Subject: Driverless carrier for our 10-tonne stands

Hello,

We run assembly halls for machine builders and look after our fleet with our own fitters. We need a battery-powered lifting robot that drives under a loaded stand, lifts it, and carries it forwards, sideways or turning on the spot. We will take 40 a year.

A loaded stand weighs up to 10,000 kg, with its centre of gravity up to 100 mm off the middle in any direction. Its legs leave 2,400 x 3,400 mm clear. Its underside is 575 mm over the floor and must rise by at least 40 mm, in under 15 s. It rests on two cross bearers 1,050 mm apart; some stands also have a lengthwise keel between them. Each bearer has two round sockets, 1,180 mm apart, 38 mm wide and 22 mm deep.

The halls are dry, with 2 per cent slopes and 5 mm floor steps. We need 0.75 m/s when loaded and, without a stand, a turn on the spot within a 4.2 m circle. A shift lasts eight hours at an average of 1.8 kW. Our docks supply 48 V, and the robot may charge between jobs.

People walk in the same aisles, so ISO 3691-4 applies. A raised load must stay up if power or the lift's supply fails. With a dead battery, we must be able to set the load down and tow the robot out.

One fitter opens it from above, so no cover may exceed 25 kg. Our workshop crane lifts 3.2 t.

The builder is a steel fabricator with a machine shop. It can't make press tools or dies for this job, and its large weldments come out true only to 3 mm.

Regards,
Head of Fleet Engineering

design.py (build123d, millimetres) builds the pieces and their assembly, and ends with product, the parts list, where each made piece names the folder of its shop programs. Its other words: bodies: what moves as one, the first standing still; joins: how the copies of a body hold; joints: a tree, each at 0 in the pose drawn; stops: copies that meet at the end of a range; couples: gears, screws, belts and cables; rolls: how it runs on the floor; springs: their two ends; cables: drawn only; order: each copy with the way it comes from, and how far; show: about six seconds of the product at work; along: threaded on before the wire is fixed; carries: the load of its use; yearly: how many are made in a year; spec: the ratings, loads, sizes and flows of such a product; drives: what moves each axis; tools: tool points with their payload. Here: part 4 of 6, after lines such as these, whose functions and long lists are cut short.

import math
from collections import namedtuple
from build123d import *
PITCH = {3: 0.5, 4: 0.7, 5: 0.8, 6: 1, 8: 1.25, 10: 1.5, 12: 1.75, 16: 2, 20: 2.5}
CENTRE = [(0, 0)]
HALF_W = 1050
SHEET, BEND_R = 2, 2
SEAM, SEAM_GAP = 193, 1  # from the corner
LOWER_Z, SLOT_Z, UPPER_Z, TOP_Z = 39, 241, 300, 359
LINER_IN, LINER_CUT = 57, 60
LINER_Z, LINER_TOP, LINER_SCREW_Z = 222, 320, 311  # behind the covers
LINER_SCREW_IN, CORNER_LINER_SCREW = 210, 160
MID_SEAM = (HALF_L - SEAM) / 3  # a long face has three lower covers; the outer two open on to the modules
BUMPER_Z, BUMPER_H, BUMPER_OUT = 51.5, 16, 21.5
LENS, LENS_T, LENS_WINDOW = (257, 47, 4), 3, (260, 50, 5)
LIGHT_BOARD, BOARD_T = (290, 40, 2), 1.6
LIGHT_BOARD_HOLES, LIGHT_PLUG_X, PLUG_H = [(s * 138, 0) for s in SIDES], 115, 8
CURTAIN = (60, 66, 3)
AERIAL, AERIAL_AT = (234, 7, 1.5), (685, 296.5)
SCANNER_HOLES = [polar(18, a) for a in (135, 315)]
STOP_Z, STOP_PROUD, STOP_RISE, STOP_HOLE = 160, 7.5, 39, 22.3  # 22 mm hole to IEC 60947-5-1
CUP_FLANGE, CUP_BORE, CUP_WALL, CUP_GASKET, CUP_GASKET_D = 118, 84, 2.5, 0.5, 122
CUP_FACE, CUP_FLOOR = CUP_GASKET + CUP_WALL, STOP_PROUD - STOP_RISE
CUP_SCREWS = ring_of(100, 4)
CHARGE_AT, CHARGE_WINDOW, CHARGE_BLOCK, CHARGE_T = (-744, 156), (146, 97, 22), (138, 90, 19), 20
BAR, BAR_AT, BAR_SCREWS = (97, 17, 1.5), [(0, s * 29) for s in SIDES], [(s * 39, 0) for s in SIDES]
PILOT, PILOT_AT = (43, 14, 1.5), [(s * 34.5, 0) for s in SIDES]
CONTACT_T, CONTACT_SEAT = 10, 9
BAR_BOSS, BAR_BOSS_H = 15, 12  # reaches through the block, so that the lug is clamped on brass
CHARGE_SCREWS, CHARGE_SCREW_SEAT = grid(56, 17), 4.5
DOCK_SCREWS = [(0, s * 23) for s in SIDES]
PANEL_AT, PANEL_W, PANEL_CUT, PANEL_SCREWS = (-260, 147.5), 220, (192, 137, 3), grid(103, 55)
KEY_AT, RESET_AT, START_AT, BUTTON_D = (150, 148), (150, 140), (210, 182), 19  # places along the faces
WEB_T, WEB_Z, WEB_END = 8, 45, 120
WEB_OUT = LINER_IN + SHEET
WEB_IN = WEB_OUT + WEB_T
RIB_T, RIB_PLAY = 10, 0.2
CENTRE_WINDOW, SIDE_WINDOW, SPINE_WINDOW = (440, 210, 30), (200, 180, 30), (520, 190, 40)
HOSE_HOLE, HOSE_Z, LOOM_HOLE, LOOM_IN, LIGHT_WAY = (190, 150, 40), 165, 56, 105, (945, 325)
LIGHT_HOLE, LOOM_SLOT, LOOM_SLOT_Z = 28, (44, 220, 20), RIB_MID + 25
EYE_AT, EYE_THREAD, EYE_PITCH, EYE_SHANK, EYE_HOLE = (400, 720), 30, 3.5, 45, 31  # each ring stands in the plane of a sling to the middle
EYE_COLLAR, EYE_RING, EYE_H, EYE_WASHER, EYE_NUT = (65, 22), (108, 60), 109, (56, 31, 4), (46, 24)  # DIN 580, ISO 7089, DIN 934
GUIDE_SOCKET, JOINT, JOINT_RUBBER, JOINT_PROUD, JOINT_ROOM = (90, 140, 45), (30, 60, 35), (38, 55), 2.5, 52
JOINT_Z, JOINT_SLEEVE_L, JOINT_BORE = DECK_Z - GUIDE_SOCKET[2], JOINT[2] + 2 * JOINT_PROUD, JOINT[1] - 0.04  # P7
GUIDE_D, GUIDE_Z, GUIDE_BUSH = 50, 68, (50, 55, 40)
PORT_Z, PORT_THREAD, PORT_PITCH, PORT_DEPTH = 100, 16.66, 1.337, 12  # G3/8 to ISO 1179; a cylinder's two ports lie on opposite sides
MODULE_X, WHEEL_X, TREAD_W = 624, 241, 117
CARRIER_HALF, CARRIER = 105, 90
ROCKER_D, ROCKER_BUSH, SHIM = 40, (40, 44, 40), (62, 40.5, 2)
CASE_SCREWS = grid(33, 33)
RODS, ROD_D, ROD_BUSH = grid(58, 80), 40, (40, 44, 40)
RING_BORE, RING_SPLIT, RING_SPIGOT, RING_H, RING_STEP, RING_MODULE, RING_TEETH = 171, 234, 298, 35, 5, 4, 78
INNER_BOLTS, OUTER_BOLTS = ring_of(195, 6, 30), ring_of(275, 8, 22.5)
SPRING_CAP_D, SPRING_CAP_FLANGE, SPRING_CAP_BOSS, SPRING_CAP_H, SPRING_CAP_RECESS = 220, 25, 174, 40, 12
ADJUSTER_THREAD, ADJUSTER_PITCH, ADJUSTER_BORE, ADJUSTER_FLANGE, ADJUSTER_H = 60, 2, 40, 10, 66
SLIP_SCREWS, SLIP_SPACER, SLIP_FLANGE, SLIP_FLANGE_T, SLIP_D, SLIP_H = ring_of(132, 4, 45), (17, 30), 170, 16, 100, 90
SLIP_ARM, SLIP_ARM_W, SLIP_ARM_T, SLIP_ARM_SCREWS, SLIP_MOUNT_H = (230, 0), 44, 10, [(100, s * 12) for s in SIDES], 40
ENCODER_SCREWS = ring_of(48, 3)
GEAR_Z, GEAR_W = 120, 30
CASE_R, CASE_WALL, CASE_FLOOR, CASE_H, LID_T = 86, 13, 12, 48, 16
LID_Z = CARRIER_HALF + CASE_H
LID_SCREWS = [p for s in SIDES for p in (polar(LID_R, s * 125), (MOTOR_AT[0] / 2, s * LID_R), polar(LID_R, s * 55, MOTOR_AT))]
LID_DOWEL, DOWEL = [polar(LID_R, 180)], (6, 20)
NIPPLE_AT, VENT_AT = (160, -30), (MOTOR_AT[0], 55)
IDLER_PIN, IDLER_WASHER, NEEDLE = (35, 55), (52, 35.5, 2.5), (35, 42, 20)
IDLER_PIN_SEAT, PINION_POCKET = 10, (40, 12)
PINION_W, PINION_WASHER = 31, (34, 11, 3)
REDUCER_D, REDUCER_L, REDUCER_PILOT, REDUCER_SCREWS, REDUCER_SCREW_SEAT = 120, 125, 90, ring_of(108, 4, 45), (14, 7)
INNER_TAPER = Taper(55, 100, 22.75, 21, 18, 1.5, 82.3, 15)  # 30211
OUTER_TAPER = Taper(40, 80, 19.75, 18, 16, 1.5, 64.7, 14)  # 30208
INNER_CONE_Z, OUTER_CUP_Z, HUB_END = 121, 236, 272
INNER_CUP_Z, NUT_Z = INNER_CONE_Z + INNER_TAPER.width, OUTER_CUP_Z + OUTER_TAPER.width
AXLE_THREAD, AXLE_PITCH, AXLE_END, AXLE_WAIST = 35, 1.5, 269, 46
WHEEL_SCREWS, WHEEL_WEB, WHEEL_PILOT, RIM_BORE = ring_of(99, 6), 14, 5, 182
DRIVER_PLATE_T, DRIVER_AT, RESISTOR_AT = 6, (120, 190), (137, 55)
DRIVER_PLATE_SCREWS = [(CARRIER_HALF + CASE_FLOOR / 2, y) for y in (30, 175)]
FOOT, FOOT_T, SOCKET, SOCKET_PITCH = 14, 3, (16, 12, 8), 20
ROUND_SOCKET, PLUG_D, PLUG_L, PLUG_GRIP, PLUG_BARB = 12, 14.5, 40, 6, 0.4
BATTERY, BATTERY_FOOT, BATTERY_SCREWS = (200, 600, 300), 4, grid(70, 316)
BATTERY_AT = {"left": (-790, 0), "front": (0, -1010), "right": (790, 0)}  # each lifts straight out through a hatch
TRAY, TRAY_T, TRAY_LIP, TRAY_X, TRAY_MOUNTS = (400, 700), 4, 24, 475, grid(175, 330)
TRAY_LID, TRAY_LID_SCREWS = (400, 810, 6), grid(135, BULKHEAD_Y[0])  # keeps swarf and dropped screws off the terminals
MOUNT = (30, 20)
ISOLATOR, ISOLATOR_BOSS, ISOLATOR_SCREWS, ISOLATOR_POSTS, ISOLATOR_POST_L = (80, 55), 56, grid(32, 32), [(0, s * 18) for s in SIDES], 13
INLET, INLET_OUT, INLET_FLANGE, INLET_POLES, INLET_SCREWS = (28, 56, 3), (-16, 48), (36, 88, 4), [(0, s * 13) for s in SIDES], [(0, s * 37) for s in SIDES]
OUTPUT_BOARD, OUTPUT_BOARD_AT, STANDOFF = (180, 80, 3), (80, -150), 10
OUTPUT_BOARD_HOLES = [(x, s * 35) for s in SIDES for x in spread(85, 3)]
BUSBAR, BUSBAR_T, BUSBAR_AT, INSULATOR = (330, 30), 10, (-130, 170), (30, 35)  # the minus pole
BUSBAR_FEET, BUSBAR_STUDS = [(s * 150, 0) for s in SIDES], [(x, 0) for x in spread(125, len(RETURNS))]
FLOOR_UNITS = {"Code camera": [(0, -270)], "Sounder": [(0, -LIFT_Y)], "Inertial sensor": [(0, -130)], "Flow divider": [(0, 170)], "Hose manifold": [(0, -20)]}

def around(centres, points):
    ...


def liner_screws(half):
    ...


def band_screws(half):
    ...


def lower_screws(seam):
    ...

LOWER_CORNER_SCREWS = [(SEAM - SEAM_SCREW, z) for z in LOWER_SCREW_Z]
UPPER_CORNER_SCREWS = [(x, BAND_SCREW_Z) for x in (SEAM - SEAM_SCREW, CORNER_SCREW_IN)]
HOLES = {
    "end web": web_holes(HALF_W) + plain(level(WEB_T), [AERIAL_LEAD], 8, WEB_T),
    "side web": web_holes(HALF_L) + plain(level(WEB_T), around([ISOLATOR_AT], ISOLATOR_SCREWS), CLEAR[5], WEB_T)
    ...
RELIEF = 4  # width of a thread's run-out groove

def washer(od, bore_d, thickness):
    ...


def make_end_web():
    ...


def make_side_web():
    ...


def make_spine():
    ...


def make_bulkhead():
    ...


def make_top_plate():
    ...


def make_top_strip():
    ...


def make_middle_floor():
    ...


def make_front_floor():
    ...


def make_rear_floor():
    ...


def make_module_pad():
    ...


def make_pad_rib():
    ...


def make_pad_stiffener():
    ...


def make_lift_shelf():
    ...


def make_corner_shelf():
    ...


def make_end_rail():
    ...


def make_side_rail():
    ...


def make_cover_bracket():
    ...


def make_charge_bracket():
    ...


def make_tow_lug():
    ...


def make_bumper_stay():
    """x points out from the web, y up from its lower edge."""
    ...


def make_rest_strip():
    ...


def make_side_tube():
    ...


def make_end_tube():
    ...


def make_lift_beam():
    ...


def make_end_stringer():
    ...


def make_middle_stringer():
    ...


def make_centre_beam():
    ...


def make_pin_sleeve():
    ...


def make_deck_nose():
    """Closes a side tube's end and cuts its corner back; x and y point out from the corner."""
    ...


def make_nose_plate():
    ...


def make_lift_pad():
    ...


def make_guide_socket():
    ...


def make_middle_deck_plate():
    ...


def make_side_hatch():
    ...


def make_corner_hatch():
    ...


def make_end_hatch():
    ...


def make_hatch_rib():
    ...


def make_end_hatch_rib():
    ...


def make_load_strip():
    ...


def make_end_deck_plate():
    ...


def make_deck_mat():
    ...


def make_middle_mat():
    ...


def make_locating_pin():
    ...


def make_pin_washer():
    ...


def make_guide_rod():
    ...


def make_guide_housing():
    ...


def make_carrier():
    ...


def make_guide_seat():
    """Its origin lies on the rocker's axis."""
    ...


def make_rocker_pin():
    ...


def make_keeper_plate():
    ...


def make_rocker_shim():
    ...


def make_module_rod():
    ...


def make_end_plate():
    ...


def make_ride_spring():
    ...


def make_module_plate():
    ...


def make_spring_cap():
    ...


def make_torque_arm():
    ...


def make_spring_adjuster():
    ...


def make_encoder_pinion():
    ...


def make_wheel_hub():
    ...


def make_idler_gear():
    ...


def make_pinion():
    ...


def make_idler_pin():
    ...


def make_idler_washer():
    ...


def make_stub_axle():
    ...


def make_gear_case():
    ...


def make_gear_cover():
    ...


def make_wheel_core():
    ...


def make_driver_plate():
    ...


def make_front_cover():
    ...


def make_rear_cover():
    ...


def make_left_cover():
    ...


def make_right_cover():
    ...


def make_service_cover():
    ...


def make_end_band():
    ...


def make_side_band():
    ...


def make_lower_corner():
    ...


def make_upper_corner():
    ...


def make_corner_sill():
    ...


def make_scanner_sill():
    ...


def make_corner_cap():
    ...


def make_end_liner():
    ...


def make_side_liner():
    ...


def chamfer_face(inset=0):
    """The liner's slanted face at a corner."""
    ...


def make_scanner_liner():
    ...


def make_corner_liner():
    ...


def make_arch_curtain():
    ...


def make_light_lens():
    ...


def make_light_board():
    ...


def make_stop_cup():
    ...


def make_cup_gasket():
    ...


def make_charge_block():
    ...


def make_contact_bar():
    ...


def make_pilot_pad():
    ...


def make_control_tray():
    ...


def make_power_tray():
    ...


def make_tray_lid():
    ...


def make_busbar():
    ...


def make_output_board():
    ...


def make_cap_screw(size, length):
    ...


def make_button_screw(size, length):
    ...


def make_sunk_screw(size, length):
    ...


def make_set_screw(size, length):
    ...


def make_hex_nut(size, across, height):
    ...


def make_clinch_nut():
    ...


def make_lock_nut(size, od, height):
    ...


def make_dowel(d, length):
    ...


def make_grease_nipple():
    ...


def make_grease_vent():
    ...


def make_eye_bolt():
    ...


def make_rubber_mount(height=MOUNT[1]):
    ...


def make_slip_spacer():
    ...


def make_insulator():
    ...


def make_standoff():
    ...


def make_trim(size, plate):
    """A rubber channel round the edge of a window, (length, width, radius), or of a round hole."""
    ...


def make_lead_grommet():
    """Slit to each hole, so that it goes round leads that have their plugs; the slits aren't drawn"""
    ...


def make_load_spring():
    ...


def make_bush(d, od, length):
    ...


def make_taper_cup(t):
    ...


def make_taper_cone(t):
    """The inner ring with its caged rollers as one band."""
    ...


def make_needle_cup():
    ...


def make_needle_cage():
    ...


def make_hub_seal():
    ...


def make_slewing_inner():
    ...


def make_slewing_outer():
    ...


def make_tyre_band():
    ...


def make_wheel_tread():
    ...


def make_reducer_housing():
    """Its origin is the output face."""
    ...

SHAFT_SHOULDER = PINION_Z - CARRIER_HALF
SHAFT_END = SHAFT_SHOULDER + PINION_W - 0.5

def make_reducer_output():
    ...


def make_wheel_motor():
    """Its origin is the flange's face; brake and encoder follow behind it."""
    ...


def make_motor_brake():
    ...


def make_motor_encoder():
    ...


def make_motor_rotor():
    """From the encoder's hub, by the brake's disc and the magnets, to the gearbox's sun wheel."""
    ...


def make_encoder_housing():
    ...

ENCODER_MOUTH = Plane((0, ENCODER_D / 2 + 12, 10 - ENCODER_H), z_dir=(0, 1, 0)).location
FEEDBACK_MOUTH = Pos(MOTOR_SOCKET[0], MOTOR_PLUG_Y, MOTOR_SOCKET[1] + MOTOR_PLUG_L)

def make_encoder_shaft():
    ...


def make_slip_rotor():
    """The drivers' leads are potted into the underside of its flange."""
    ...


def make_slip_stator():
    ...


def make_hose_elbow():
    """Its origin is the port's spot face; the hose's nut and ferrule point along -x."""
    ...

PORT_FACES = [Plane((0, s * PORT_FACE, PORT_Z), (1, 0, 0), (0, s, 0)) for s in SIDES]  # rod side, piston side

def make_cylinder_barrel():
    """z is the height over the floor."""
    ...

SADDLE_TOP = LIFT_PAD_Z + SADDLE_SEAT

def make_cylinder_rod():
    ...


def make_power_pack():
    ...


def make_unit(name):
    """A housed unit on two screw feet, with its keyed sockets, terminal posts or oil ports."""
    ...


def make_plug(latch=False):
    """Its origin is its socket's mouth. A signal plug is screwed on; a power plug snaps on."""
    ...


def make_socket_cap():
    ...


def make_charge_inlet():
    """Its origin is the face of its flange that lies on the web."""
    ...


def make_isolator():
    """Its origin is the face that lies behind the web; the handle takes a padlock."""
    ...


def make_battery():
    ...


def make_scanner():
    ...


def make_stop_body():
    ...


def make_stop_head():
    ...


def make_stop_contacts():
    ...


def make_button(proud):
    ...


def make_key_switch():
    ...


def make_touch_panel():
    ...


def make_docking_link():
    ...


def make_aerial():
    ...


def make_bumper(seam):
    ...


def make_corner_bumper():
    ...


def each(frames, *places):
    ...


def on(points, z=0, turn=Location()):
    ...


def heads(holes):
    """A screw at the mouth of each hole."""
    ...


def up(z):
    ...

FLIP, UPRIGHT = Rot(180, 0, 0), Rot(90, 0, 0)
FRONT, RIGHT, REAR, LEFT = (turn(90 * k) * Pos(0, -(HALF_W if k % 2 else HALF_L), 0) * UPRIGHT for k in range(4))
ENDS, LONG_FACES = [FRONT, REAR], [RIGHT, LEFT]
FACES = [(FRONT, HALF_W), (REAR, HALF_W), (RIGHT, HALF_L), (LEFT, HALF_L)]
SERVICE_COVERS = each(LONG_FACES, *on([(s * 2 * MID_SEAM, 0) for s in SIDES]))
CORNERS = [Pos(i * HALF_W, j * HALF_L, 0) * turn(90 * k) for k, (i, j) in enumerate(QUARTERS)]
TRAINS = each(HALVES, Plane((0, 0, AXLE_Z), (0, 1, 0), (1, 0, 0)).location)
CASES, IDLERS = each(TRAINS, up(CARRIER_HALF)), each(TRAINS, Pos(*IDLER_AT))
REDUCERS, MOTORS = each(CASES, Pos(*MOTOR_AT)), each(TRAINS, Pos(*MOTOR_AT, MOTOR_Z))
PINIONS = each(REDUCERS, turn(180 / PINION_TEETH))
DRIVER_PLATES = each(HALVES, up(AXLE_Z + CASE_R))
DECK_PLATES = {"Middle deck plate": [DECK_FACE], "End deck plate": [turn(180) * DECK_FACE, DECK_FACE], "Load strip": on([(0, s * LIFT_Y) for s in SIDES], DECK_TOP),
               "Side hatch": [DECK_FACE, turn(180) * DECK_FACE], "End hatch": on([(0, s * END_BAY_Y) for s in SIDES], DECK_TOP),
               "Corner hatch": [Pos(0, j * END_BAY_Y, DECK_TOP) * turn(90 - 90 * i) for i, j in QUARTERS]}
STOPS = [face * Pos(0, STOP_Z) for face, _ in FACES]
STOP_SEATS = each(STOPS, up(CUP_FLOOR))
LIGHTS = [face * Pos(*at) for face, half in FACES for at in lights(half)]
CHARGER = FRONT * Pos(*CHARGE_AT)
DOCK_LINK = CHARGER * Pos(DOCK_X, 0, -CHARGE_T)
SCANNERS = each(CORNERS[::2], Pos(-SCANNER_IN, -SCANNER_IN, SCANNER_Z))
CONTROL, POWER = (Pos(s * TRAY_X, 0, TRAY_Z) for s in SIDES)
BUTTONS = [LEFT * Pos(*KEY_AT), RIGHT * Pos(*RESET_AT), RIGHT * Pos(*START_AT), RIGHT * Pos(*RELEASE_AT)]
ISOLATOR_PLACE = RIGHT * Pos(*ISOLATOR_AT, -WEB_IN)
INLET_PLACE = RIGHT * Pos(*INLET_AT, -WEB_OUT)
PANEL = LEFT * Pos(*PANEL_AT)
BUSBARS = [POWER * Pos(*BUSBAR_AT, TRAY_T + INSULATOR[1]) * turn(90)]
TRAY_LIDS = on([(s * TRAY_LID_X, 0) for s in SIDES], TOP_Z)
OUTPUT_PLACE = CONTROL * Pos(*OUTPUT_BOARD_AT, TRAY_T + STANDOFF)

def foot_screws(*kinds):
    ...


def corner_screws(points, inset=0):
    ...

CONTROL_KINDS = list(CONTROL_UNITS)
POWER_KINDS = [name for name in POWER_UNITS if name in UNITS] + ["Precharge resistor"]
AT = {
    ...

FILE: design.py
    # drive trains
    "Stub axle": TRAINS, "Gear case": CASES, "Gear cover": each(TRAINS, up(LID_Z)),
    "Case screw": each(CASES, *on(CASE_SCREWS, CASE_FLOOR)), "Gear cover screw": each(TRAINS, *on(LID_SCREWS, LID_Z + LID_T)),
    "Case dowel": each(TRAINS, *on(LID_DOWEL, LID_Z - DOWEL[1] / 2)), "Hub seal": each(TRAINS, up(LID_Z + LID_T) * FLIP),
    "Grease nipple": each(TRAINS, Pos(*NIPPLE_AT, LID_Z + LID_T)), "Grease vent": each(TRAINS, Pos(*VENT_AT, LID_Z + LID_T)),
    "Reducer housing": REDUCERS, "Reducer output": PINIONS, "Reducer screw": each(REDUCERS, *on(REDUCER_SCREWS, CASE_FLOOR - REDUCER_SCREW_SEAT[1])),
    "Wheel motor": MOTORS, "Motor rotor": MOTORS, "Motor brake": MOTORS, "Motor encoder": MOTORS,
    "Pinion": each(PINIONS, up(SHAFT_SHOULDER)),
    "Pinion washer": each(PINIONS, up(SHAFT_SHOULDER + PINION_W)), "Pinion screw": each(PINIONS, up(SHAFT_SHOULDER + PINION_W + PINION_WASHER[2])),
    "Idler gear": each(IDLERS, up(GEAR_Z)), "Idler pin": each(IDLERS, up(CARRIER_HALF + CASE_FLOOR - IDLER_PIN_SEAT)),
    "Idler washer": each(IDLERS, up(CARRIER_HALF + CASE_FLOOR), up(LID_Z - IDLER_WASHER[2])),
    "Needle cup": each(IDLERS, up(GEAR_Z + (GEAR_W - NEEDLE[2]) / 2)), "Needle cage": each(IDLERS, up(GEAR_Z + (GEAR_W - NEEDLE[2]) / 2)),
    "Wheel hub": TRAINS, "Axle nut": each(TRAINS, up(NUT_Z)),
    "Inner bearing cup": each(TRAINS, up(INNER_CUP_Z) * FLIP), "Inner bearing cone": each(TRAINS, up(INNER_CUP_Z) * FLIP),
    "Outer bearing cup": each(TRAINS, up(OUTER_CUP_Z)), "Outer bearing cone": each(TRAINS, up(OUTER_CUP_Z)),
    "Wheel core": each(TRAINS, up(WHEEL_X)), **dict.fromkeys(("Tyre band", "Wheel tread"), each(TRAINS, up(WHEEL_X - TREAD_W / 2))),
    "Wheel screw": each(TRAINS, *on(WHEEL_SCREWS, HUB_END + WHEEL_WEB)),
    "Driver plate": DRIVER_PLATES, "Driver plate screw": each(DRIVER_PLATES, *on(DRIVER_PLATE_SCREWS, DRIVER_PLATE_T)),
    "Driver screw": foot_screws("Servo driver"), "Resistor screw": foot_screws("Braking resistor"),
    # covers
    "Front cover": [FRONT], "Rear cover": [REAR], "Right cover": [RIGHT], "Left cover": [LEFT], "Service cover": SERVICE_COVERS,
    "End band": ENDS, "Side band": LONG_FACES, "Lower corner": CORNERS, "Upper corner": CORNERS, "Corner cap": CORNERS,
    "Corner sill": each(CORNERS, up(UPPER_Z)) + each(CORNERS[1::2], up(SLOT_Z - SHEET)), "Scanner sill": each(CORNERS[::2], up(SLOT_Z - SHEET)),
    "Cover screw": each(ENDS, *on(lower_screws(HALF_W - SEAM))) + each(LONG_FACES + SERVICE_COVERS, *on(lower_screws(MID_SEAM)))
    + corner_screws(LOWER_CORNER_SCREWS) + corner_screws(UPPER_CORNER_SCREWS),
    "Band screw": [face * Pos(*at) for face, half in FACES for at in band_screws(half)],
    "Cap screw": each(CORNERS, *heads(HOLES["corner cap"])),
    "End liner": each(ENDS, up(-WEB_OUT)), "Side liner": each(LONG_FACES, up(-WEB_OUT)), "Scanner liner": CORNERS[::2], "Corner liner": CORNERS[1::2],
    "Liner screw": [face * Pos(*at, -LINER_IN) for face, half in FACES for at in liner_screws(half)] + corner_screws([(CORNER_LINER_SCREW, LINER_SCREW_Z)], LINER_IN),
    "Arch curtain": each(CORNERS, chamfer_face(2 * SHEET).location * Pos(0, LINER_Z + CURTAIN[1] / 2)),
    "Light lens": each(LIGHTS, up(-WEB_OUT - LENS_T)), "Light board": each(LIGHTS, up(-WEB_IN - BOARD_T)),
    "Light screw": each(LIGHTS, *on(LIGHT_BOARD_HOLES, -WEB_IN - BOARD_T, FLIP)),
    "Aerial": each(ENDS, Pos(*AERIAL_AT, -LINER_IN)),
    "Scanner": SCANNERS, "Scanner screw": each(SCANNERS, *on(SCANNER_HOLES, -WEB_T, FLIP)),
    "Cup gasket": STOPS, "Stop cup": STOPS, "Cup screw": each(STOPS, *on(CUP_SCREWS, CUP_FACE)), "Cup nut": each(STOPS, *on(CUP_SCREWS, -SHEET, FLIP)),
    "Stop button body": STOP_SEATS, "Stop button head": STOP_SEATS, "Stop button contacts": STOP_SEATS, "Stop button nut": each(STOP_SEATS, up(-CUP_WALL) * FLIP),
    "Charge block": [CHARGER], "Charge block screw": each([CHARGER], *on(CHARGE_SCREWS, -CHARGE_SCREW_SEAT)),
    "Contact bar": each([CHARGER], *on(BAR_AT, -CONTACT_SEAT)), "Pilot pad": each([CHARGER], *on(PILOT_AT, -CONTACT_SEAT)),
    "Bar terminal screw": each([CHARGER], *on(BAR_AT, -CONTACT_SEAT - BAR_BOSS_H, FLIP)),
    "Bar screw": each([CHARGER], *on(around(BAR_AT, BAR_SCREWS), -CHARGE_T, FLIP)), "Pad terminal screw": each([CHARGER], *on(PILOT_AT, -CHARGE_T, FLIP)),
    "Docking link": [DOCK_LINK], "Dock screw": each([DOCK_LINK], *on(DOCK_SCREWS, 2)),
    "Touch panel": [PANEL], "Panel screw": each([PANEL], *on(PANEL_SCREWS, -SHEET, FLIP)),
    "Key switch": BUTTONS[:1], "Reset button": BUTTONS[1:2], "Start button": BUTTONS[2:3], "Release socket": BUTTONS[3:], "Button nut": each(BUTTONS, up(-SHEET) * FLIP),
    "Isolator": [ISOLATOR_PLACE], "Isolator screw": each([ISOLATOR_PLACE], *on(ISOLATOR_SCREWS, WEB_T)),
    "Charge inlet": [INLET_PLACE], "Inlet screw": each([INLET_PLACE], *on(INLET_SCREWS, 4)),
    "End bumper": each(ENDS, Pos(0, BUMPER_Z)), "Side bumper": each(LONG_FACES + SERVICE_COVERS, Pos(0, BUMPER_Z)), "Corner bumper": each(CORNERS, up(BUMPER_Z)),
    # electrics
    "Battery": on(BATTERY_AT.values(), WEB_Z), "Battery screw": on(around(BATTERY_AT.values(), BATTERY_SCREWS), WEB_Z + BATTERY_FOOT),
    "Control tray": [CONTROL], "Power tray": [POWER], "Tray lid": TRAY_LIDS, "Tray lid screw": each(TRAY_LIDS, *on(TRAY_LID_SCREWS, SHEET)),
    "Tray mount": each([CONTROL, POWER], *on(TRAY_MOUNTS, -MOUNT[1])), "Tray screw": each([CONTROL, POWER], *on(TRAY_MOUNTS, TRAY_T)),
    "Control unit screw": foot_screws(*CONTROL_KINDS), "Power unit screw": foot_screws(*POWER_KINDS), "Unit screw": foot_screws(*FLOOR_UNITS, "Hand pump", "Junction box"),
    "Output board": [OUTPUT_PLACE], "Standoff": each([OUTPUT_PLACE], *on(OUTPUT_BOARD_HOLES, -STANDOFF)), "Board screw": each([OUTPUT_PLACE], *on(OUTPUT_BOARD_HOLES, BOARD_T)),
    "Busbar": each(BUSBARS, up(BUSBAR_T / 2)), "Insulator": each(BUSBARS, *on(BUSBAR_FEET, -INSULATOR[1])), "Busbar screw": each(BUSBARS, *on(BUSBAR_FEET, BUSBAR_T)),
    "Terminal screw": each(BUSBARS, *on(BUSBAR_STUDS, BUSBAR_T)), "Insulator screw": each(BUSBARS, *on(BUSBAR_FEET, -INSULATOR[1] - TRAY_T, FLIP)),
}
SCREWS = {  # standard, size, length, finish
    "Deck screw": ("ISO10642", 4, 8, "blackened steel"), "Pin screw": ("ISO4762", 10, 25), "Cylinder screw": ("ISO4762", 12, 45), "Housing screw": ("ISO4762", 10, 30),
    "Guide rod screw": ("ISO4762", 10, 25), "Saddle screw": ("ISO4762", 16, 45), "Pack screw": ("ISO4762", 6, 12), "Keeper screw": ("ISO4762", 8, 25),
    "End plate screw": ("ISO10642", 10, 30), "Inner ring screw": ("ISO4762", 12, 80), "Outer ring screw": ("ISO4762", 12, 45),
    "Slip ring screw": ("ISO10642", 10, 30), "Torque arm screw": ("ISO4762", 6, 20), "Encoder screw": ("ISO10642", 4, 12), "Pinion set screw": ("ISO4026", 4, 8),
    "Case screw": ("ISO10642", 10, 30), "Gear cover screw": ("ISO4762", 6, 30), "Reducer screw": ("ISO4762", 8, 20),
    "Pinion screw": ("ISO4762", 10, 25), "Wheel screw": ("ISO4762", 10, 30), "Driver plate screw": ("ISO10642", 6, 20), "Driver screw": ("ISO4762", 4, 8),
    "Resistor screw": ("ISO4762", 4, 8), "Cover screw": ("ISO7380", 5, 8, "blackened steel"), "Band screw": ("ISO7380", 5, 8, "stainless steel"),
    "Cap screw": ("ISO4762", 4, 12), "Liner screw": ("ISO7380", 5, 10, "blackened steel"), "Light screw": ("ISO4762", 3, 6), "Scanner screw": ("ISO4762", 4, 16),
    "Cup screw": ("ISO10642", 3, 8, "stainless steel"), "Charge block screw": ("ISO4762", 4, 20), "Bar screw": ("ISO4762", 4, 20, "brass"),
    "Bar terminal screw": ("ISO4762", 8, 12), "Insulator screw": ("ISO4762", 6, 12),
    "Pad terminal screw": ("ISO4762", 4, 16, "brass"), "Dock screw": ("ISO4762", 3, 6), "Panel screw": ("ISO4762", 4, 8), "Battery screw": ("ISO4762", 6, 10),
    "Tray screw": ("ISO4762", 6, 12), "Control unit screw": ("ISO4762", 4, 8), "Power unit screw": ("ISO4762", 4, 8), "Unit screw": ("ISO4762", 4, 8),
    "Board screw": ("ISO4762", 3, 6), "Busbar screw": ("ISO4762", 6, 20), "Terminal screw": ("ISO4762", 8, 12),
    "Isolator screw": ("ISO4762", 5, 16), "Tray lid screw": ("ISO4762", 4, 8), "Module rod screw": ("ISO4762", 16, 40), "Inlet screw": ("ISO4762", 5, 12),
}


def make_screw(name):
    standard, size, length = SCREWS[name][:3]
    return {"ISO4762": make_cap_screw, "ISO7380": make_button_screw, "ISO10642": make_sunk_screw, "ISO4026": make_set_screw}[standard](size, length)


def placed(piece, name):
    return [place * piece for place in AT[name]]


if __name__ == "__main__":
    assembly = Compound(children=[
        *placed(make_middle_floor(), "Middle floor"),  # Middle floor
        *placed(make_front_floor(), "Front floor"),  # Front floor
        *placed(make_rear_floor(), "Rear floor"),  # Rear floor
        *placed(make_spine(), "Spine"),  # Spine
        *placed(make_bulkhead(), "Bulkhead"),  # Bulkhead
        *placed(make_trim(SPINE_WINDOW, RIB_T), "Spine trim"),  # Spine trim
        *placed(make_trim(HOSE_HOLE, RIB_T), "Hose trim"),  # Hose trim
        *placed(make_trim(LOOM_SLOT, RIB_T), "Slot trim"),  # Slot trim
        *placed(make_trim(CENTRE_WINDOW, RIB_T), "Bulkhead trim"),  # Bulkhead trim
        *placed(make_trim(LIGHT_HOLE, RIB_T), "Light grommet"),  # Light grommet
        *placed(make_trim(LOOM_HOLE, WEB_T), "Panel grommet"),  # Panel grommet
        *placed(make_end_web(), "End web"),  # End web
        *placed(make_side_web(), "Side web"),  # Side web
        *placed(make_lift_shelf(), "Lift shelf"),  # Lift shelf
        *placed(make_corner_shelf(), "Corner shelf"),  # Corner shelf
        *placed(make_top_plate(), "Top plate"),  # Top plate
        *placed(make_top_strip(), "Top strip"),  # Top strip
        *placed(make_module_pad(), "Module pad"),  # Module pad
        *placed(make_pad_rib(), "Pad rib"),  # Pad rib
        *placed(make_pad_stiffener(), "Pad stiffener"),  # Pad stiffener
        *placed(make_tow_lug(), "Tow lug"),  # Tow lug
        *placed(make_end_rail(), "End rail"),  # End rail
        *placed(make_side_rail(), "Side rail"),  # Side rail
        *placed(make_cover_bracket(), "Cover bracket"),  # Cover bracket
        *placed(make_bumper_stay(), "Bumper stay"),  # Bumper stay
        *placed(make_charge_bracket(), "Charge bracket"),  # Charge bracket
        *placed(make_rest_strip(), "Rest strip"),  # Rest strip
        *placed(make_eye_bolt(), "Eye bolt"),  # Eye bolt
        *placed(washer(*EYE_WASHER), "Eye washer"),  # Eye washer
        *placed(make_hex_nut(EYE_THREAD, *EYE_NUT), "Eye nut"),  # Eye nut
        *placed(make_side_tube(), "Side tube"),  # Side tube
        *placed(make_end_tube(), "End tube"),  # End tube
        *placed(make_lift_beam(), "Lift beam"),  # Lift beam
        *placed(make_end_stringer(), "End stringer"),  # End stringer
        *placed(make_middle_stringer(), "Middle stringer"),  # Middle stringer
        *placed(make_centre_beam(), "Centre beam"),  # Centre beam
        *placed(make_pin_sleeve(), "Pin sleeve"),  # Pin sleeve
        *placed(make_deck_nose(), "Deck nose"),  # Deck nose
        *placed(make_nose_plate(), "Nose plate"),  # Nose plate
        *placed(make_lift_pad(), "Lift pad"),  # Lift pad
        *placed(make_guide_socket(), "Guide socket"),  # Guide socket
        *placed(make_middle_deck_plate(), "Middle deck plate"),  # Middle deck plate
        *placed(make_end_deck_plate(), "End deck plate"),  # End deck plate
        *placed(make_load_strip(), "Load strip"),  # Load strip
        *placed(make_side_hatch(), "Side hatch"),  # Side hatch
        *placed(make_corner_hatch(), "Corner hatch"),  # Corner hatch
        *placed(make_end_hatch(), "End hatch"),  # End hatch
        *placed(make_hatch_rib(), "Hatch rib"),  # Hatch rib
        *placed(make_end_hatch_rib(), "End hatch rib"),  # End hatch rib
        *placed(make_deck_mat(), "Deck mat"),  # Deck mat
        *placed(make_middle_mat(), "Middle mat"),  # Middle mat
        *placed(make_screw("Deck screw"), "Deck screw"),  # Deck screw
        *placed(make_locating_pin(), "Locating pin"),  # Locating pin
        *placed(make_pin_washer(), "Pin washer"),  # Pin washer
        *placed(make_screw("Pin screw"), "Pin screw"),  # Pin screw
        *placed(make_cylinder_barrel(), "Cylinder barrel"),  # Cylinder barrel
        *placed(make_cylinder_rod(), "Cylinder rod"),  # Cylinder rod
        *placed(make_screw("Cylinder screw"), "Cylinder screw"),  # Cylinder screw
        *placed(make_hose_elbow(), "Hose elbow"),  # Hose elbow
        *placed(make_guide_housing(), "Guide housing"),  # Guide housing
        *placed(make_screw("Housing screw"), "Housing screw"),  # Housing screw
        *placed(make_bush(*GUIDE_BUSH), "Guide bush"),  # Guide bush
        *placed(make_guide_rod(), "Guide rod"),  # Guide rod
        *placed(washer(JOINT_RUBBER[0], JOINT[0], JOINT_SLEEVE_L), "Joint sleeve"),  # Joint sleeve
        *placed(washer(*JOINT_RUBBER[::-1], JOINT[2]), "Joint rubber"),  # Joint rubber
        *placed(washer(JOINT[1], JOINT_RUBBER[1], JOINT[2]), "Joint shell"),  # Joint shell
        *placed(make_pin_washer(), "Guide rod washer"),  # Guide rod washer
        *placed(make_screw("Guide rod screw"), "Guide rod screw"),  # Guide rod screw
        *placed(make_screw("Saddle screw"), "Saddle screw"),  # Saddle screw
        *placed(make_power_pack(), "Power pack"),  # Power pack
        *placed(make_rubber_mount(), "Pack mount"),  # Pack mount
        *placed(make_screw("Pack screw"), "Pack screw"),  # Pack screw
        *placed(make_carrier(), "Carrier"),  # Carrier
        *placed(make_guide_seat(), "Guide seat"),  # Guide seat
        *placed(make_bush(*ROCKER_BUSH), "Rocker bush"),  # Rocker bush
        *placed(make_rocker_shim(), "Rocker shim"),  # Rocker shim
        *placed(make_rocker_pin(), "Rocker pin"),  # Rocker pin
        *placed(make_keeper_plate(), "Keeper plate"),  # Keeper plate
        *placed(make_screw("Keeper screw"), "Keeper screw"),  # Keeper screw
        *placed(make_bush(*ROD_BUSH), "Rod bush"),  # Rod bush
        *placed(make_module_rod(), "Module rod"),  # Module rod
        *placed(make_screw("Module rod screw"), "Module rod screw"),  # Module rod screw
        *placed(make_load_spring(), "Load spring"),  # Load spring
        *placed(make_end_plate(), "End plate"),  # End plate
        *placed(make_screw("End plate screw"), "End plate screw"),  # End plate screw
        *placed(make_ride_spring(), "Ride spring"),  # Ride spring
        *placed(make_module_plate(), "Module plate"),  # Module plate
        *placed(make_slewing_inner(), "Slewing inner ring"),  # Slewing inner ring
        *placed(make_slewing_outer(), "Slewing outer ring"),  # Slewing outer ring
        *placed(make_screw("Inner ring screw"), "Inner ring screw"),  # Inner ring screw
        *placed(make_screw("Outer ring screw"), "Outer ring screw"),  # Outer ring screw
        *placed(make_spring_cap(), "Spring cap"),  # Spring cap
        *placed(make_spring_adjuster(), "Spring adjuster"),  # Spring adjuster
        *placed(make_lock_nut(ADJUSTER_THREAD, 80, 11), "Adjuster nut"),  # Adjuster nut
        *placed(make_slip_spacer(), "Slip ring spacer"),  # Slip ring spacer
        *placed(make_slip_rotor(), "Slip ring rotor"),  # Slip ring rotor
        *placed(make_slip_stator(), "Slip ring stator"),  # Slip ring stator
        *placed(make_screw("Slip ring screw"), "Slip ring screw"),  # Slip ring screw
        *placed(make_lead_grommet(), "Lead grommet"),  # Lead grommet
        *placed(make_torque_arm(), "Torque arm"),  # Torque arm
        *placed(make_rubber_mount(SLIP_MOUNT_H), "Torque arm mount"),  # Torque arm mount
        *placed(make_screw("Torque arm screw"), "Torque arm screw"),  # Torque arm screw
        *placed(make_encoder_housing(), "Swivel encoder"),  # Swivel encoder
        *placed(make_screw("Encoder screw"), "Encoder screw"),  # Encoder screw
        *placed(make_encoder_shaft(), "Encoder shaft"),  # Encoder shaft
        *placed(make_encoder_pinion(), "Encoder pinion"),  # Encoder pinion
        *placed(make_screw("Pinion set screw"), "Pinion set screw"),  # Pinion set screw
        *placed(make_stub_axle(), "Stub axle"),  # Stub axle
        *placed(make_gear_case(), "Gear case"),  # Gear case
        *placed(make_gear_cover(), "Gear cover"),  # Gear cover
        *placed(make_screw("Case screw"), "Case screw"),  # Case screw
        *placed(make_screw("Gear cover screw"), "Gear cover screw"),  # Gear cover screw
        *placed(make_dowel(*DOWEL), "Case dowel"),  # Case dowel
        *placed(make_hub_seal(), "Hub seal"),  # Hub seal
        *placed(make_grease_nipple(), "Grease nipple"),  # Grease nipple
        *placed(make_grease_vent(), "Grease vent"),  # Grease vent
        *placed(make_reducer_housing(), "Reducer housing"),  # Reducer housing
        *placed(make_reducer_output(), "Reducer output"),  # Reducer output
        *placed(make_screw("Reducer screw"), "Reducer screw"),  # Reducer screw
        *placed(make_wheel_motor(), "Wheel motor"),  # Wheel motor
        *placed(make_motor_rotor(), "Motor rotor"),  # Motor rotor
        *placed(make_motor_brake(), "Motor brake"),  # Motor brake
        *placed(make_motor_encoder(), "Motor encoder"),  # Motor encoder
        *placed(make_pinion(), "Pinion"),  # Pinion
        *placed(washer(*PINION_WASHER), "Pinion washer"),  # Pinion washer
        *placed(make_screw("Pinion screw"), "Pinion screw"),  # Pinion screw
        *placed(make_idler_gear(), "Idler gear"),  # Idler gear
        *placed(make_idler_pin(), "Idler pin"),  # Idler pin
        *placed(make_idler_washer(), "Idler washer"),  # Idler washer
        *placed(make_needle_cup(), "Needle cup"),  # Needle cup
        *placed(make_needle_cage(), "Needle cage"),  # Needle cage
        *placed(make_wheel_hub(), "Wheel hub"),  # Wheel hub
        *placed(make_lock_nut(AXLE_THREAD, 53, 11), "Axle nut"),  # Axle nut
        *placed(make_taper_cup(INNER_TAPER), "Inner bearing cup"),  # Inner bearing cup
        *placed(make_taper_cone(INNER_TAPER), "Inner bearing cone"),  # Inner bearing cone
        *placed(make_taper_cup(OUTER_TAPER), "Outer bearing cup"),  # Outer bearing cup
        *placed(make_taper_cone(OUTER_TAPER), "Outer bearing cone"),  # Outer bearing cone
        *placed(make_wheel_core(), "Wheel core"),  # Wheel core
        *placed(make_tyre_band(), "Tyre band"),  # Tyre band
        *placed(make_wheel_tread(), "Wheel tread"),  # Wheel tread
        *placed(make_screw("Wheel screw"), "Wheel screw"),  # Wheel screw
        *placed(make_driver_plate(), "Driver plate"),  # Driver plate
        *placed(make_screw("Driver plate screw"), "Driver plate screw"),  # Driver plate screw
        *placed(make_screw("Driver screw"), "Driver screw"),  # Driver screw
        *placed(make_screw("Resistor screw"), "Resistor screw"),  # Resistor screw
        *placed(make_front_cover(), "Front cover"),  # Front cover
        *placed(make_rear_cover(), "Rear cover"),  # Rear cover
        *placed(make_right_cover(), "Right cover"),  # Right cover
        *placed(make_left_cover(), "Left cover"),  # Left cover
        *placed(make_service_cover(), "Service cover"),  # Service cover
        *placed(make_end_band(), "End band"),  # End band
        *placed(make_side_band(), "Side band"),  # Side band
        *placed(make_lower_corner(), "Lower corner"),  # Lower corner
        *placed(make_upper_corner(), "Upper corner"),  # Upper corner
        *placed(make_corner_cap(), "Corner cap"),  # Corner cap
        *placed(make_corner_sill(), "Corner sill"),  # Corner sill
        *placed(make_scanner_sill(), "Scanner sill"),  # Scanner sill
        *placed(make_screw("Cover screw"), "Cover screw"),  # Cover screw
        *placed(make_screw("Band screw"), "Band screw"),  # Band screw
        *placed(make_screw("Cap screw"), "Cap screw"),  # Cap screw
        *placed(make_end_liner(), "End liner"),  # End liner
        *placed(make_side_liner(), "Side liner"),  # Side liner
        *placed(make_scanner_liner(), "Scanner liner"),  # Scanner liner
        *placed(make_corner_liner(), "Corner liner"),  # Corner liner
        *placed(make_screw("Liner screw"), "Liner screw"),  # Liner screw
        *placed(make_arch_curtain(), "Arch curtain"),  # Arch curtain
        *placed(make_light_lens(), "Light lens"),  # Light lens
        *placed(make_light_board(), "Light board"),  # Light board
        *placed(make_screw("Light screw"), "Light screw"),  # Light screw
        *placed(make_aerial(), "Aerial"),  # Aerial
        *placed(make_scanner(), "Scanner"),  # Scanner
        *placed(make_screw("Scanner screw"), "Scanner screw"),  # Scanner screw
        *placed(make_cup_gasket(), "Cup gasket"),  # Cup gasket
        *placed(make_stop_cup(), "Stop cup"),  # Stop cup
        *placed(make_screw("Cup screw"), "Cup screw"),  # Cup screw
        *placed(make_clinch_nut(), "Cup nut"),  # Cup nut
        *placed(make_stop_body(), "Stop button body"),  # Stop button body
        *placed(make_stop_head(), "Stop button head"),  # Stop button head
        *placed(make_stop_contacts(), "Stop button contacts"),  # Stop button contacts
        *placed(washer(29, 22, 6), "Stop button nut"),  # Stop button nut
        *placed(make_charge_block(), "Charge block"),  # Charge block
        *placed(make_screw("Charge block screw"), "Charge block screw"),  # Charge block screw
        *placed(make_contact_bar(), "Contact bar"),  # Contact bar
        *placed(make_pilot_pad(), "Pilot pad"),  # Pilot pad
        *placed(make_screw("Bar terminal screw"), "Bar terminal screw"),  # Bar terminal screw
        *placed(make_screw("Bar screw"), "Bar screw"),  # Bar screw
        *placed(make_screw("Pad terminal screw"), "Pad terminal screw"),  # Pad terminal screw
        *placed(make_docking_link(), "Docking link"),  # Docking link
        *placed(make_screw("Dock screw"), "Dock screw"),  # Dock screw
        *placed(make_touch_panel(), "Touch panel"),  # Touch panel
        *placed(make_screw("Panel screw"), "Panel screw"),  # Panel screw
        *placed(make_key_switch(), "Key switch"),  # Key switch
        *placed(make_button(STOP_PROUD), "Reset button"),  # Reset button
        *placed(make_button(STOP_PROUD), "Start button"),  # Start button
        *placed(make_button(5), "Release socket"),  # Release socket
        *placed(make_hex_nut(BUTTON_D, 22, 2.5), "Button nut"),  # Button nut
        *placed(make_bumper(HALF_W - SEAM), "End bumper"),  # End bumper
        *placed(make_bumper(MID_SEAM), "Side bumper"),  # Side bumper
        *placed(make_corner_bumper(), "Corner bumper"),  # Corner bumper
        *placed(make_battery(), "Battery"),  # Battery
        *placed(make_screw("Battery screw"), "Battery screw"),  # Battery screw
        *placed(make_control_tray(), "Control tray"),  # Control tray
        *placed(make_power_tray(), "Power tray"),  # Power tray
        *placed(make_tray_lid(), "Tray lid"),  # Tray lid
        *placed(make_screw("Tray lid screw"), "Tray lid screw"),  # Tray lid screw
        *placed(make_rubber_mount(), "Tray mount"),  # Tray mount
        *placed(make_screw("Tray screw"), "Tray screw"),  # Tray screw
        *placed(make_screw("Control unit screw"), "Control unit screw"),  # Control unit screw
        *placed(make_screw("Power unit screw"), "Power unit screw"),  # Power unit screw
        *placed(make_screw("Unit screw"), "Unit screw"),  # Unit screw
        *placed(make_output_board(), "Output board"),  # Output board
        *placed(make_standoff(), "Standoff"),  # Standoff
        *placed(make_screw("Board screw"), "Board screw"),  # Board screw
        *placed(make_busbar(), "Busbar"),  # Busbar
        *placed(make_insulator(), "Insulator"),  # Insulator
        *placed(make_screw("Busbar screw"), "Busbar screw"),  # Busbar screw
        *placed(make_screw("Terminal screw"), "Terminal screw"),  # Terminal screw
        *placed(make_screw("Insulator screw"), "Insulator screw"),  # Insulator screw
        *placed(make_unit("Servo driver"), "Servo driver"),  # Servo driver
        *placed(make_unit("Junction box"), "Junction box"),  # Junction box
        *placed(make_plug(latch=True), "Driver power plug"),  # Driver power plug
        *placed(make_plug(latch=True), "Box power plug"),  # Box power plug
        *placed(make_plug(), "Driver signal plug"),  # Driver signal plug
        *placed(make_plug(), "Box signal plug"),  # Box signal plug
        *placed(make_plug(), "Feedback plug"),  # Feedback plug
        *placed(make_plug(), "Encoder plug"),  # Encoder plug
        *placed(make_plug(), "Encoder bus plug"),  # Encoder bus plug
        *placed(make_socket_cap(), "Socket cap"),  # Socket cap
        *placed(make_unit("Code camera"), "Code camera"),  # Code camera
        *placed(make_unit("Inertial sensor"), "Inertial sensor"),  # Inertial sensor
        *placed(make_unit("Flow divider"), "Flow divider"),  # Flow divider
        *placed(make_unit("Hose manifold"), "Hose manifold"),  # Hose manifold
        *placed(make_unit("Hand pump"), "Hand pump"),  # Hand pump
        *placed(make_unit("Sounder"), "Sounder"),  # Sounder
        *placed(make_unit("Navigation computer"), "Navigation computer"),  # Navigation computer
        *placed(make_unit("Motion controller"), "Motion controller"),  # Motion controller
        *placed(make_unit("Safety controller"), "Safety controller"),  # Safety controller
        *placed(make_unit("Network switch"), "Network switch"),  # Network switch
        *placed(make_unit("Radio"), "Radio"),  # Radio
        *placed(make_unit("Distributor"), "Distributor"),  # Distributor
        *placed(make_unit("Main fuse"), "Main fuse"),  # Main fuse
        *placed(make_isolator(), "Isolator"),  # Isolator
        *placed(make_screw("Isolator screw"), "Isolator screw"),  # Isolator screw
        *placed(make_charge_inlet(), "Charge inlet"),  # Charge inlet
        *placed(make_screw("Inlet screw"), "Inlet screw"),  # Inlet screw
        *placed(make_unit("Contactor"), "Contactor"),  # Contactor
        *placed(make_unit("Precharge relay"), "Precharge relay"),  # Precharge relay
        *placed(make_unit("Converter"), "Converter"),  # Converter
        *placed(make_unit("Fuse block"), "Fuse block"),  # Fuse block
        *placed(make_unit("Control fuse"), "Control fuse"),  # Control fuse
        *placed(make_unit("Charge fuse"), "Charge fuse"),  # Charge fuse
        *placed(make_unit("Power resistor"), "Braking resistor"),  # Braking resistor
        *placed(make_unit("Power resistor"), "Precharge resistor"),  # Precharge resistor
    ])


# ---------------------------------------------------------------- product
def copies(name, k=0, of=1):
    """The k-th of so many equal shares of a piece's copies."""
    count = len(AT[name]) // of
    return [f"{name}-{n + 1}" for n in range(k * count, (k + 1) * count)]


def one(name, k=0):
    return f"{name}-{k + 1}"


def shares(k, of, *kinds):
    return [copy for name in kinds for copy in copies(name, k, of)]


def point(frame, *local):
    return [round(v, 3) for v in (frame * Pos(*local)).position]


def way(frame, *local):
    return [round(v, 4) + 0 for v in ((frame * Pos(*local)).position - frame.position).normalized()]

def place_of(copy):
    name, _, number = copy.rpartition("-")
    return AT[name][int(number) - 1]


def pairs(name, host, kind):
    """Joins the copies of a piece, in equal shares, to the copies of its host."""
    return [[copy, one(host, k), kind] for k in range(len(AT[host])) for copy in copies(name, k, len(AT[host]))]


OUT, BACK, DIAGONAL = (0, 0, 1), (0, 0, -1), (1, 1, 0)


def put(chosen, local=OUT, travel=None):
    """Steps for these copies, each coming along a direction of its own axes; a screw comes by its length."""
    chosen = copies(chosen) if isinstance(chosen, str) else chosen
    travel = travel or SCREWS[chosen[0].rpartition("-")[0]][2] + 2
    ways = [tuple(way(place_of(copy), *local)) for copy in chosen]
    return [{"put": [c for c, w in zip(chosen, ways) if w == each_way], "from": list(each_way), "travel": travel} for each_way in dict.fromkeys(ways)]


def lower(chosen, travel, direction=OUT):
    return [{"put": copies(chosen) if isinstance(chosen, str) else chosen, "from": list(direction), "travel": travel}]


def by_path(copy, *moves):
    """A step for a copy that comes in by several straight moves, listed from its place outward."""
    return {"put": [copy], "path": [list(move) for move in moves]}


def group(name, first, inner, direction, travel):
    return [{"group": name, "steps": [{"put": first}, *inner]}, {"put": ["@" + name], "from": list(direction), "travel": travel}]


def made(material, finish, **more):
    return {"material": material, "finish": finish, **more}


def bought(name, material, finish, grams, *threads, **more):
    return {"bought": name, "material": material, "finish": finish, "grams": grams, **({"threads": [t for some in threads for t in some]} if threads else {}), **more}


def thread(size, z0, z1, at=CENTRE, male=False, pitch=None):
    return [{"male": male, "d": size, "pitch": pitch or PITCH[size], "from": [x, y, z0], "to": [x, y, z1]} for x, y in at]


def socket_threads(mouths):
    return [{"male": True, "d": ROUND_SOCKET, "pitch": 1, "from": point(at, 0, 0, 0), "to": point(at, 0, 0, -SOCKET[2])} for at in mouths]


S355, S235, DC01, CRMO, SHAFT = "structural steel S355", "mild steel S235", "steel DC01", "alloy steel 42CrMo4", "hardened shaft steel"
GREY, DARK, BLACK, ZINC, GROUND = "#cbccc6 paint", "#555653 paint", "#1c1c1c paint", "zinc steel", "ground steel"
MADE = {
    **dict.fromkeys(("Middle floor", "Front floor", "Rear floor", "Spine", "Bulkhead", "End web", "Side web", "Lift shelf", "Corner shelf", "Top plate", "Top strip",
                     "Module pad", "Pad rib", "Pad stiffener", "Bumper stay", "Tow lug", "Deck nose", "Nose plate", "Lift pad", "Guide socket", "Pin sleeve"), made(S355, GREY)),
    **dict.fromkeys(("Side tube", "End tube", "Lift beam", "Centre beam", "End stringer", "Middle stringer"), made(S355, GREY, inside=BLACK)),
    **dict.fromkeys(("End rail", "Side rail", "Cover bracket", "Charge bracket"), made(S235, GREY)),
    **dict.fromkeys(DECK_PLATES, made(S355, "#4a4a4a paint")), **dict.fromkeys(("Hatch rib", "End hatch rib"), made(DC01, "#4a4a4a paint")),
    **dict.fromkeys(("Front cover", "Rear cover", "Right cover", "Left cover", "Service cover", "End band", "Side band", "Lower corner", "Upper corner", "Corner sill", "Scanner sill"), made(DC01, GREY)),
    **dict.fromkeys(("End liner", "Side liner", "Scanner liner", "Corner liner"), made(DC01, DARK)),
    **dict.fromkeys(("Carrier", "Guide seat", "Keeper plate", "End plate", "Module plate", "Guide housing", "Pin washer"), made(S355, "blackened steel")),
    "Guide rod washer": made(S355, "blackened steel", folder="pin_washer"),
    **dict.fromkeys(("Guide rod", "Rocker pin"), made(SHAFT, GROUND)), "Module rod": made(CRMO, GROUND),
    **dict.fromkeys(("Rocker shim", "Idler washer"), made("phosphor bronze", "bronze")),
    **dict.fromkeys(("Gear case", "Gear cover", "Driver plate", "Torque arm"), made("aluminium 6061-T6", "aluminium")),
    **dict.fromkeys(("Idler gear", "Idler pin", "Pinion"), made("case-hardening steel 16MnCr5", GROUND)),
    **dict.fromkeys(("Control tray", "Power tray", "Tray lid"), made("galvanised steel DX51D", ZINC)),
    **dict.fromkeys(("Contact bar", "Pilot pad"), made("brass C360", "brass")),
    **dict.fromkeys(("Rest strip", "Arch curtain"), made("rubber NBR", "black rubber")),
    **dict.fromkeys(("Light board", "Output board"), made("FR4", "green plastic")),
    **dict.fromkeys(("Deck mat", "Middle mat"), made("rubber NBR", "#404040 rubber")), "Cup gasket": made("rubber EPDM", "#8fa3b8 rubber"),
    "Corner cap": made(DC01, BLACK), "Locating pin": made(CRMO, "#dcdbd6 paint"), "Wheel hub": made(CRMO, GROUND), "Wheel core": made("ductile iron", DARK),
    "Stub axle": made(CRMO, "bright steel", threads=thread(AXLE_THREAD, NUT_Z + 2, AXLE_END, male=True, pitch=AXLE_PITCH)),
    "Spring cap": made("steel C45", "blackened steel", threads=thread(ADJUSTER_THREAD, SPRING_CAP_RECESS, SPRING_CAP_H, pitch=ADJUSTER_PITCH)),
    "Spring adjuster": made("steel C45", "blackened steel", threads=thread(ADJUSTER_THREAD, ADJUSTER_FLANGE + RELIEF, ADJUSTER_H, male=True, pitch=ADJUSTER_PITCH)),
    "Ride spring": made("spring steel", "#2c5aa0 paint"), "Encoder pinion": made("acetal (POM)", "white plastic"), "Charge block": made("acetal (POM)", "#161616 plastic"),
    "Light lens": made("acrylic", "#5c8cff plastic"), "Stop cup": made("aluminium 6061-T6", "#ffaa0c paint"), "Busbar": made("copper", "copper"),
}
SLEWING = "sealed crossed roller slewing bearing 171 x 320 x 40, outer teeth module 4 x 78, static 390 kN"
GEARMOTOR = ("brushless servo motor 110, 48 V 1500 W, 4.8 N m, 3000 rpm, with three flying leads, absolute encoder and spring-applied brake 24 V 8 N m, on a planetary gearbox 120, ratio 20:1, "
             "with taper roller output bearings for 9 kN radial and a splined shaft ISO 14 6 x 26 x 32")
CYLINDER = ("flanged double-acting hydraulic cylinder 63/45 x 100, 160 bar, with a floating ball head for push and pull, a vented pilot-operated check valve 4.5:1 "
            "with 145 bar thermal relief and a hose-burst valve on each port, pressure sensor and stroke encoder")
ENCODER, NEEDLES = "absolute multi-turn encoder 58, clamping flange, shaft 10 x 20, CANopen, 24 V", "drawn cup needle roller bearing HK3520, 35/42/20"
SLIP_RING = "slip ring with flanged rotor and potted leads, 4 rings of 63 A (150 A for 10 s) and 12 of 5 A, 60 V, IP54"
TYRE = "press-on load tyre 250 x 117, bore 210, cast polyurethane 95 Shore A bonded to a steel band, 2300 kg"
GUIDE_JOINT = "bonded rubber-metal bush 30 x 60 x 35/40, 15 kN radial, 3 degrees of tilt"
BEARINGS = "single-row tapered roller bearing 30211, 55/100/22.75", "single-row tapered roller bearing 30208, 40/80/19.75"
STOP_BUTTON, EDGE = "emergency stop button, 40 mm mushroom for a 22 mm hole, pull release, 2 NC", "self-adhesive pressure-sensitive safety edge 16 x 21, 8k2"
BUSH_STOCK, RACE = "mild steel strip with sintered bronze and PTFE lining", "bearing steel 100Cr6"
BOUGHT = {
    **{name: {"bought": f"{s[0]} M{s[1]}x{s[2]}", **({"finish": s[3]} if s[3:] else {})} for name, s in SCREWS.items()},
    "Cup nut": {"bought": "CLINCH M3"},
    "Slewing inner ring": bought(SLEWING, "steel", "blackened steel", 5400), "Slewing outer ring": bought(SLEWING, "steel", "blackened steel", 7800, thread(12, RING_H + RING_STEP, RING_STEP, OUTER_BOLTS)),
    "Reducer housing": bought(GEARMOTOR, "steel", "#2b2b2b paint", 6200, thread(8, 0, -18, REDUCER_SCREWS)),
    "Reducer output": bought(GEARMOTOR, "steel", GROUND, 1800, thread(10, SHAFT_END, SHAFT_END - 26)),
    "Wheel motor": bought(GEARMOTOR, "aluminium", BLACK, 4100), "Motor rotor": bought(GEARMOTOR, "steel", GROUND, 2500),
    "Motor brake": bought(GEARMOTOR, "steel", BLACK, 1400), "Motor encoder": bought(GEARMOTOR, "aluminium", "#b02a1e paint", 400, socket_threads([FEEDBACK_MOUTH])),
    "Hose elbow": bought("adjustable hydraulic elbow G3/8 with swivel hose end, 315 bar", "steel", ZINC, 170, thread(PORT_THREAD, -PORT_DEPTH, 0, male=True, pitch=PORT_PITCH)),
    "Cylinder barrel": bought(CYLINDER, "steel", BLACK, 7000, [{"male": False, "d": PORT_THREAD, "pitch": PORT_PITCH, "from": point(face.location, 0, 0, 0),
                                                                "to": point(face.location, 0, 0, -PORT_DEPTH - 3)} for face in PORT_FACES]),
    "Cylinder rod": bought(CYLINDER, "steel", "chrome", 3400, thread(16, SADDLE_TOP, SADDLE_TOP - 28)),
    "Swivel encoder": bought(ENCODER, "aluminium", "aluminium", 280, thread(4, 0, -8, ENCODER_SCREWS), socket_threads([ENCODER_MOUTH])),
    "Encoder shaft": bought(ENCODER, "stainless steel", "stainless steel", 35),
    "Needle cup": bought(NEEDLES, "case-hardened sheet steel", "bright steel", 24), "Needle cage": bought(NEEDLES, RACE, "bright steel", 20),
    "Slip ring rotor": bought(SLIP_RING, "aluminium", "aluminium", 1500), "Slip ring stator": bought(SLIP_RING, "aluminium", BLACK, 1500),
    "Lead grommet": bought("split rubber grommet for a 34 x 16 slot and three 7 mm leads", "rubber EPDM", "black rubber", 7),
    **dict.fromkeys(("Driver power plug", "Box power plug"), bought("single-pole keyed power plug with snap-in lock, 6 mm contact, 6 to 10 mm2, 80 A, 150 A for 10 s", "pa6", "#e8731a plastic", 16)),
    **dict.fromkeys(("Driver signal plug", "Box signal plug", "Feedback plug", "Encoder plug", "Encoder bus plug"),
                    bought("keyed M12 signal plug, straight, moulded on, 1.5 A a pin", "TPU", "black plastic", 12, thread(ROUND_SOCKET, -PLUG_GRIP, 0, pitch=1))),
    "Socket cap": bought("sealing cap for a spare M12 socket", "pa6", "black plastic", 1, thread(ROUND_SOCKET, -PLUG_GRIP, 0, pitch=1)),
    "Slip ring spacer": bought("steel hexagon spacer M10 x 30, stud 14 and tapped hole", "steel", ZINC, 56, thread(10, 0, -14, male=True), thread(10, SLIP_SPACER[1], SLIP_SPACER[1] - 17)),
    "Tyre band": bought(TYRE, "steel", "blackened steel", 3100), "Wheel tread": bought(TYRE, "polyurethane", "#262626 rubber", 1600),
    "Joint sleeve": bought(GUIDE_JOINT, "steel", ZINC, 134), "Joint rubber": bought(GUIDE_JOINT, "rubber NR", "black rubber", 50), "Joint shell": bought(GUIDE_JOINT, "steel", ZINC, 124),
    "Grease nipple": bought("grease nipple M6, DIN 71412 A, straight", "steel", ZINC, 3.1, thread(6, -5.5, 0, male=True)),
    "Grease vent": bought("grease relief fitting M6, opens at 0.3 bar", "steel", ZINC, 3, thread(6, -5.5, 0, male=True)),
    "Inner bearing cup": bought(BEARINGS[0], RACE, GROUND, 231), "Inner bearing cone": bought(BEARINGS[0], RACE, GROUND, 469),
    "Outer bearing cup": bought(BEARINGS[1], RACE, GROUND, 139), "Outer bearing cone": bought(BEARINGS[1], RACE, GROUND, 281),
    "Guide bush": bought("wrapped composite bush 50 x 55 x 40", BUSH_STOCK, "tin-plated steel", 124),
    **dict.fromkeys(("Rocker bush", "Rod bush"), bought("wrapped composite bush 40 x 44 x 40", BUSH_STOCK, "tin-plated steel", 79)),
    "Hub seal": bought("rotary shaft seal 120 x 140 x 13, type A, nbr", "rubber", "black rubber", 115),
    "Load spring": bought("polyurethane rubber buffer 63 x 41 x 50, 90 Shore A", "rubber", "#d9a21b rubber", 108),
    "Axle nut": bought("self-locking bearing nut M35x1.5", "steel", "blackened steel", 90, thread(AXLE_THREAD, 0, 11, pitch=AXLE_PITCH)),
    "Adjuster nut": bought("slotted lock nut KM12, M60x2", "steel", "blackened steel", 170, thread(ADJUSTER_THREAD, 0, 11, pitch=ADJUSTER_PITCH)),
    "Pinion washer": bought("large washer DIN440 M10, 34 x 3, zinc steel", "steel", ZINC, 19),
    "Case dowel": {"bought": "ISO2338 6x20"},
    "Eye bolt": bought("eye bolt DIN580 M30, 3200 kg, steel C15E, zinc-plated", "forged steel C15E", ZINC, 1493, thread(EYE_THREAD, -EYE_SHANK, 0, male=True, pitch=EYE_PITCH)),
    "Eye nut": bought("hexagon nut M30, 46 across flats", "steel", ZINC, 220, thread(EYE_THREAD, 0, EYE_NUT[1], pitch=EYE_PITCH)),
    "Eye washer": bought("plain washer M30, 56 x 4", "steel", ZINC, 54),
    "Torque arm mount": bought("bonded anti-vibration mount 30 x 40 M6, stud 6 and tapped hole", "steel", "black rubber", 56,
                               thread(6, 0, -6, male=True), thread(6, SLIP_MOUNT_H, SLIP_MOUNT_H - 11)),
    **dict.fromkeys(("Pack mount", "Tray mount"), bought("bonded anti-vibration mount 30 x 20 M6, stud 6 and tapped hole", "steel", "black rubber", 40,
                                                         thread(6, 0, -6, male=True), thread(6, MOUNT[1], MOUNT[1] - 11))),
    "Insulator": bought("busbar insulator 30 x 35 M6, 660 V", "bakelite", "#a5301e plastic", 55, thread(6, 0, 11), thread(6, INSULATOR[1], INSULATOR[1] - 11)),
    "Standoff": bought("brass board spacer M3 x 10, stud 6 and tapped hole", "brass", "brass", 2, thread(3, 0, -6, male=True), thread(3, STANDOFF, STANDOFF - 6)),
    "Power pack": bought("hydraulic power pack 48 V 2200 W, 7.5 l/min, 160 bar relief valve, spring-centred open-centre 4/3 solenoid valve 24 V with spool switch, "
                         "pressure-compensated lowering brake 7.5 l/min, 35 bar relief on the lowering port, shuttle valve for a hand pump, 6 l tank", "steel", "#2b2b2b paint", 29000),
    "Flow divider": bought("four-way gear flow divider, G3/8, 210 bar, with a 135 bar relief valve and a make-up check valve on each section", "aluminium", "aluminium", 5200),
    "Hose manifold": bought("hydraulic distribution block, five ports G3/8, 210 bar", "aluminium", "aluminium", 1900),
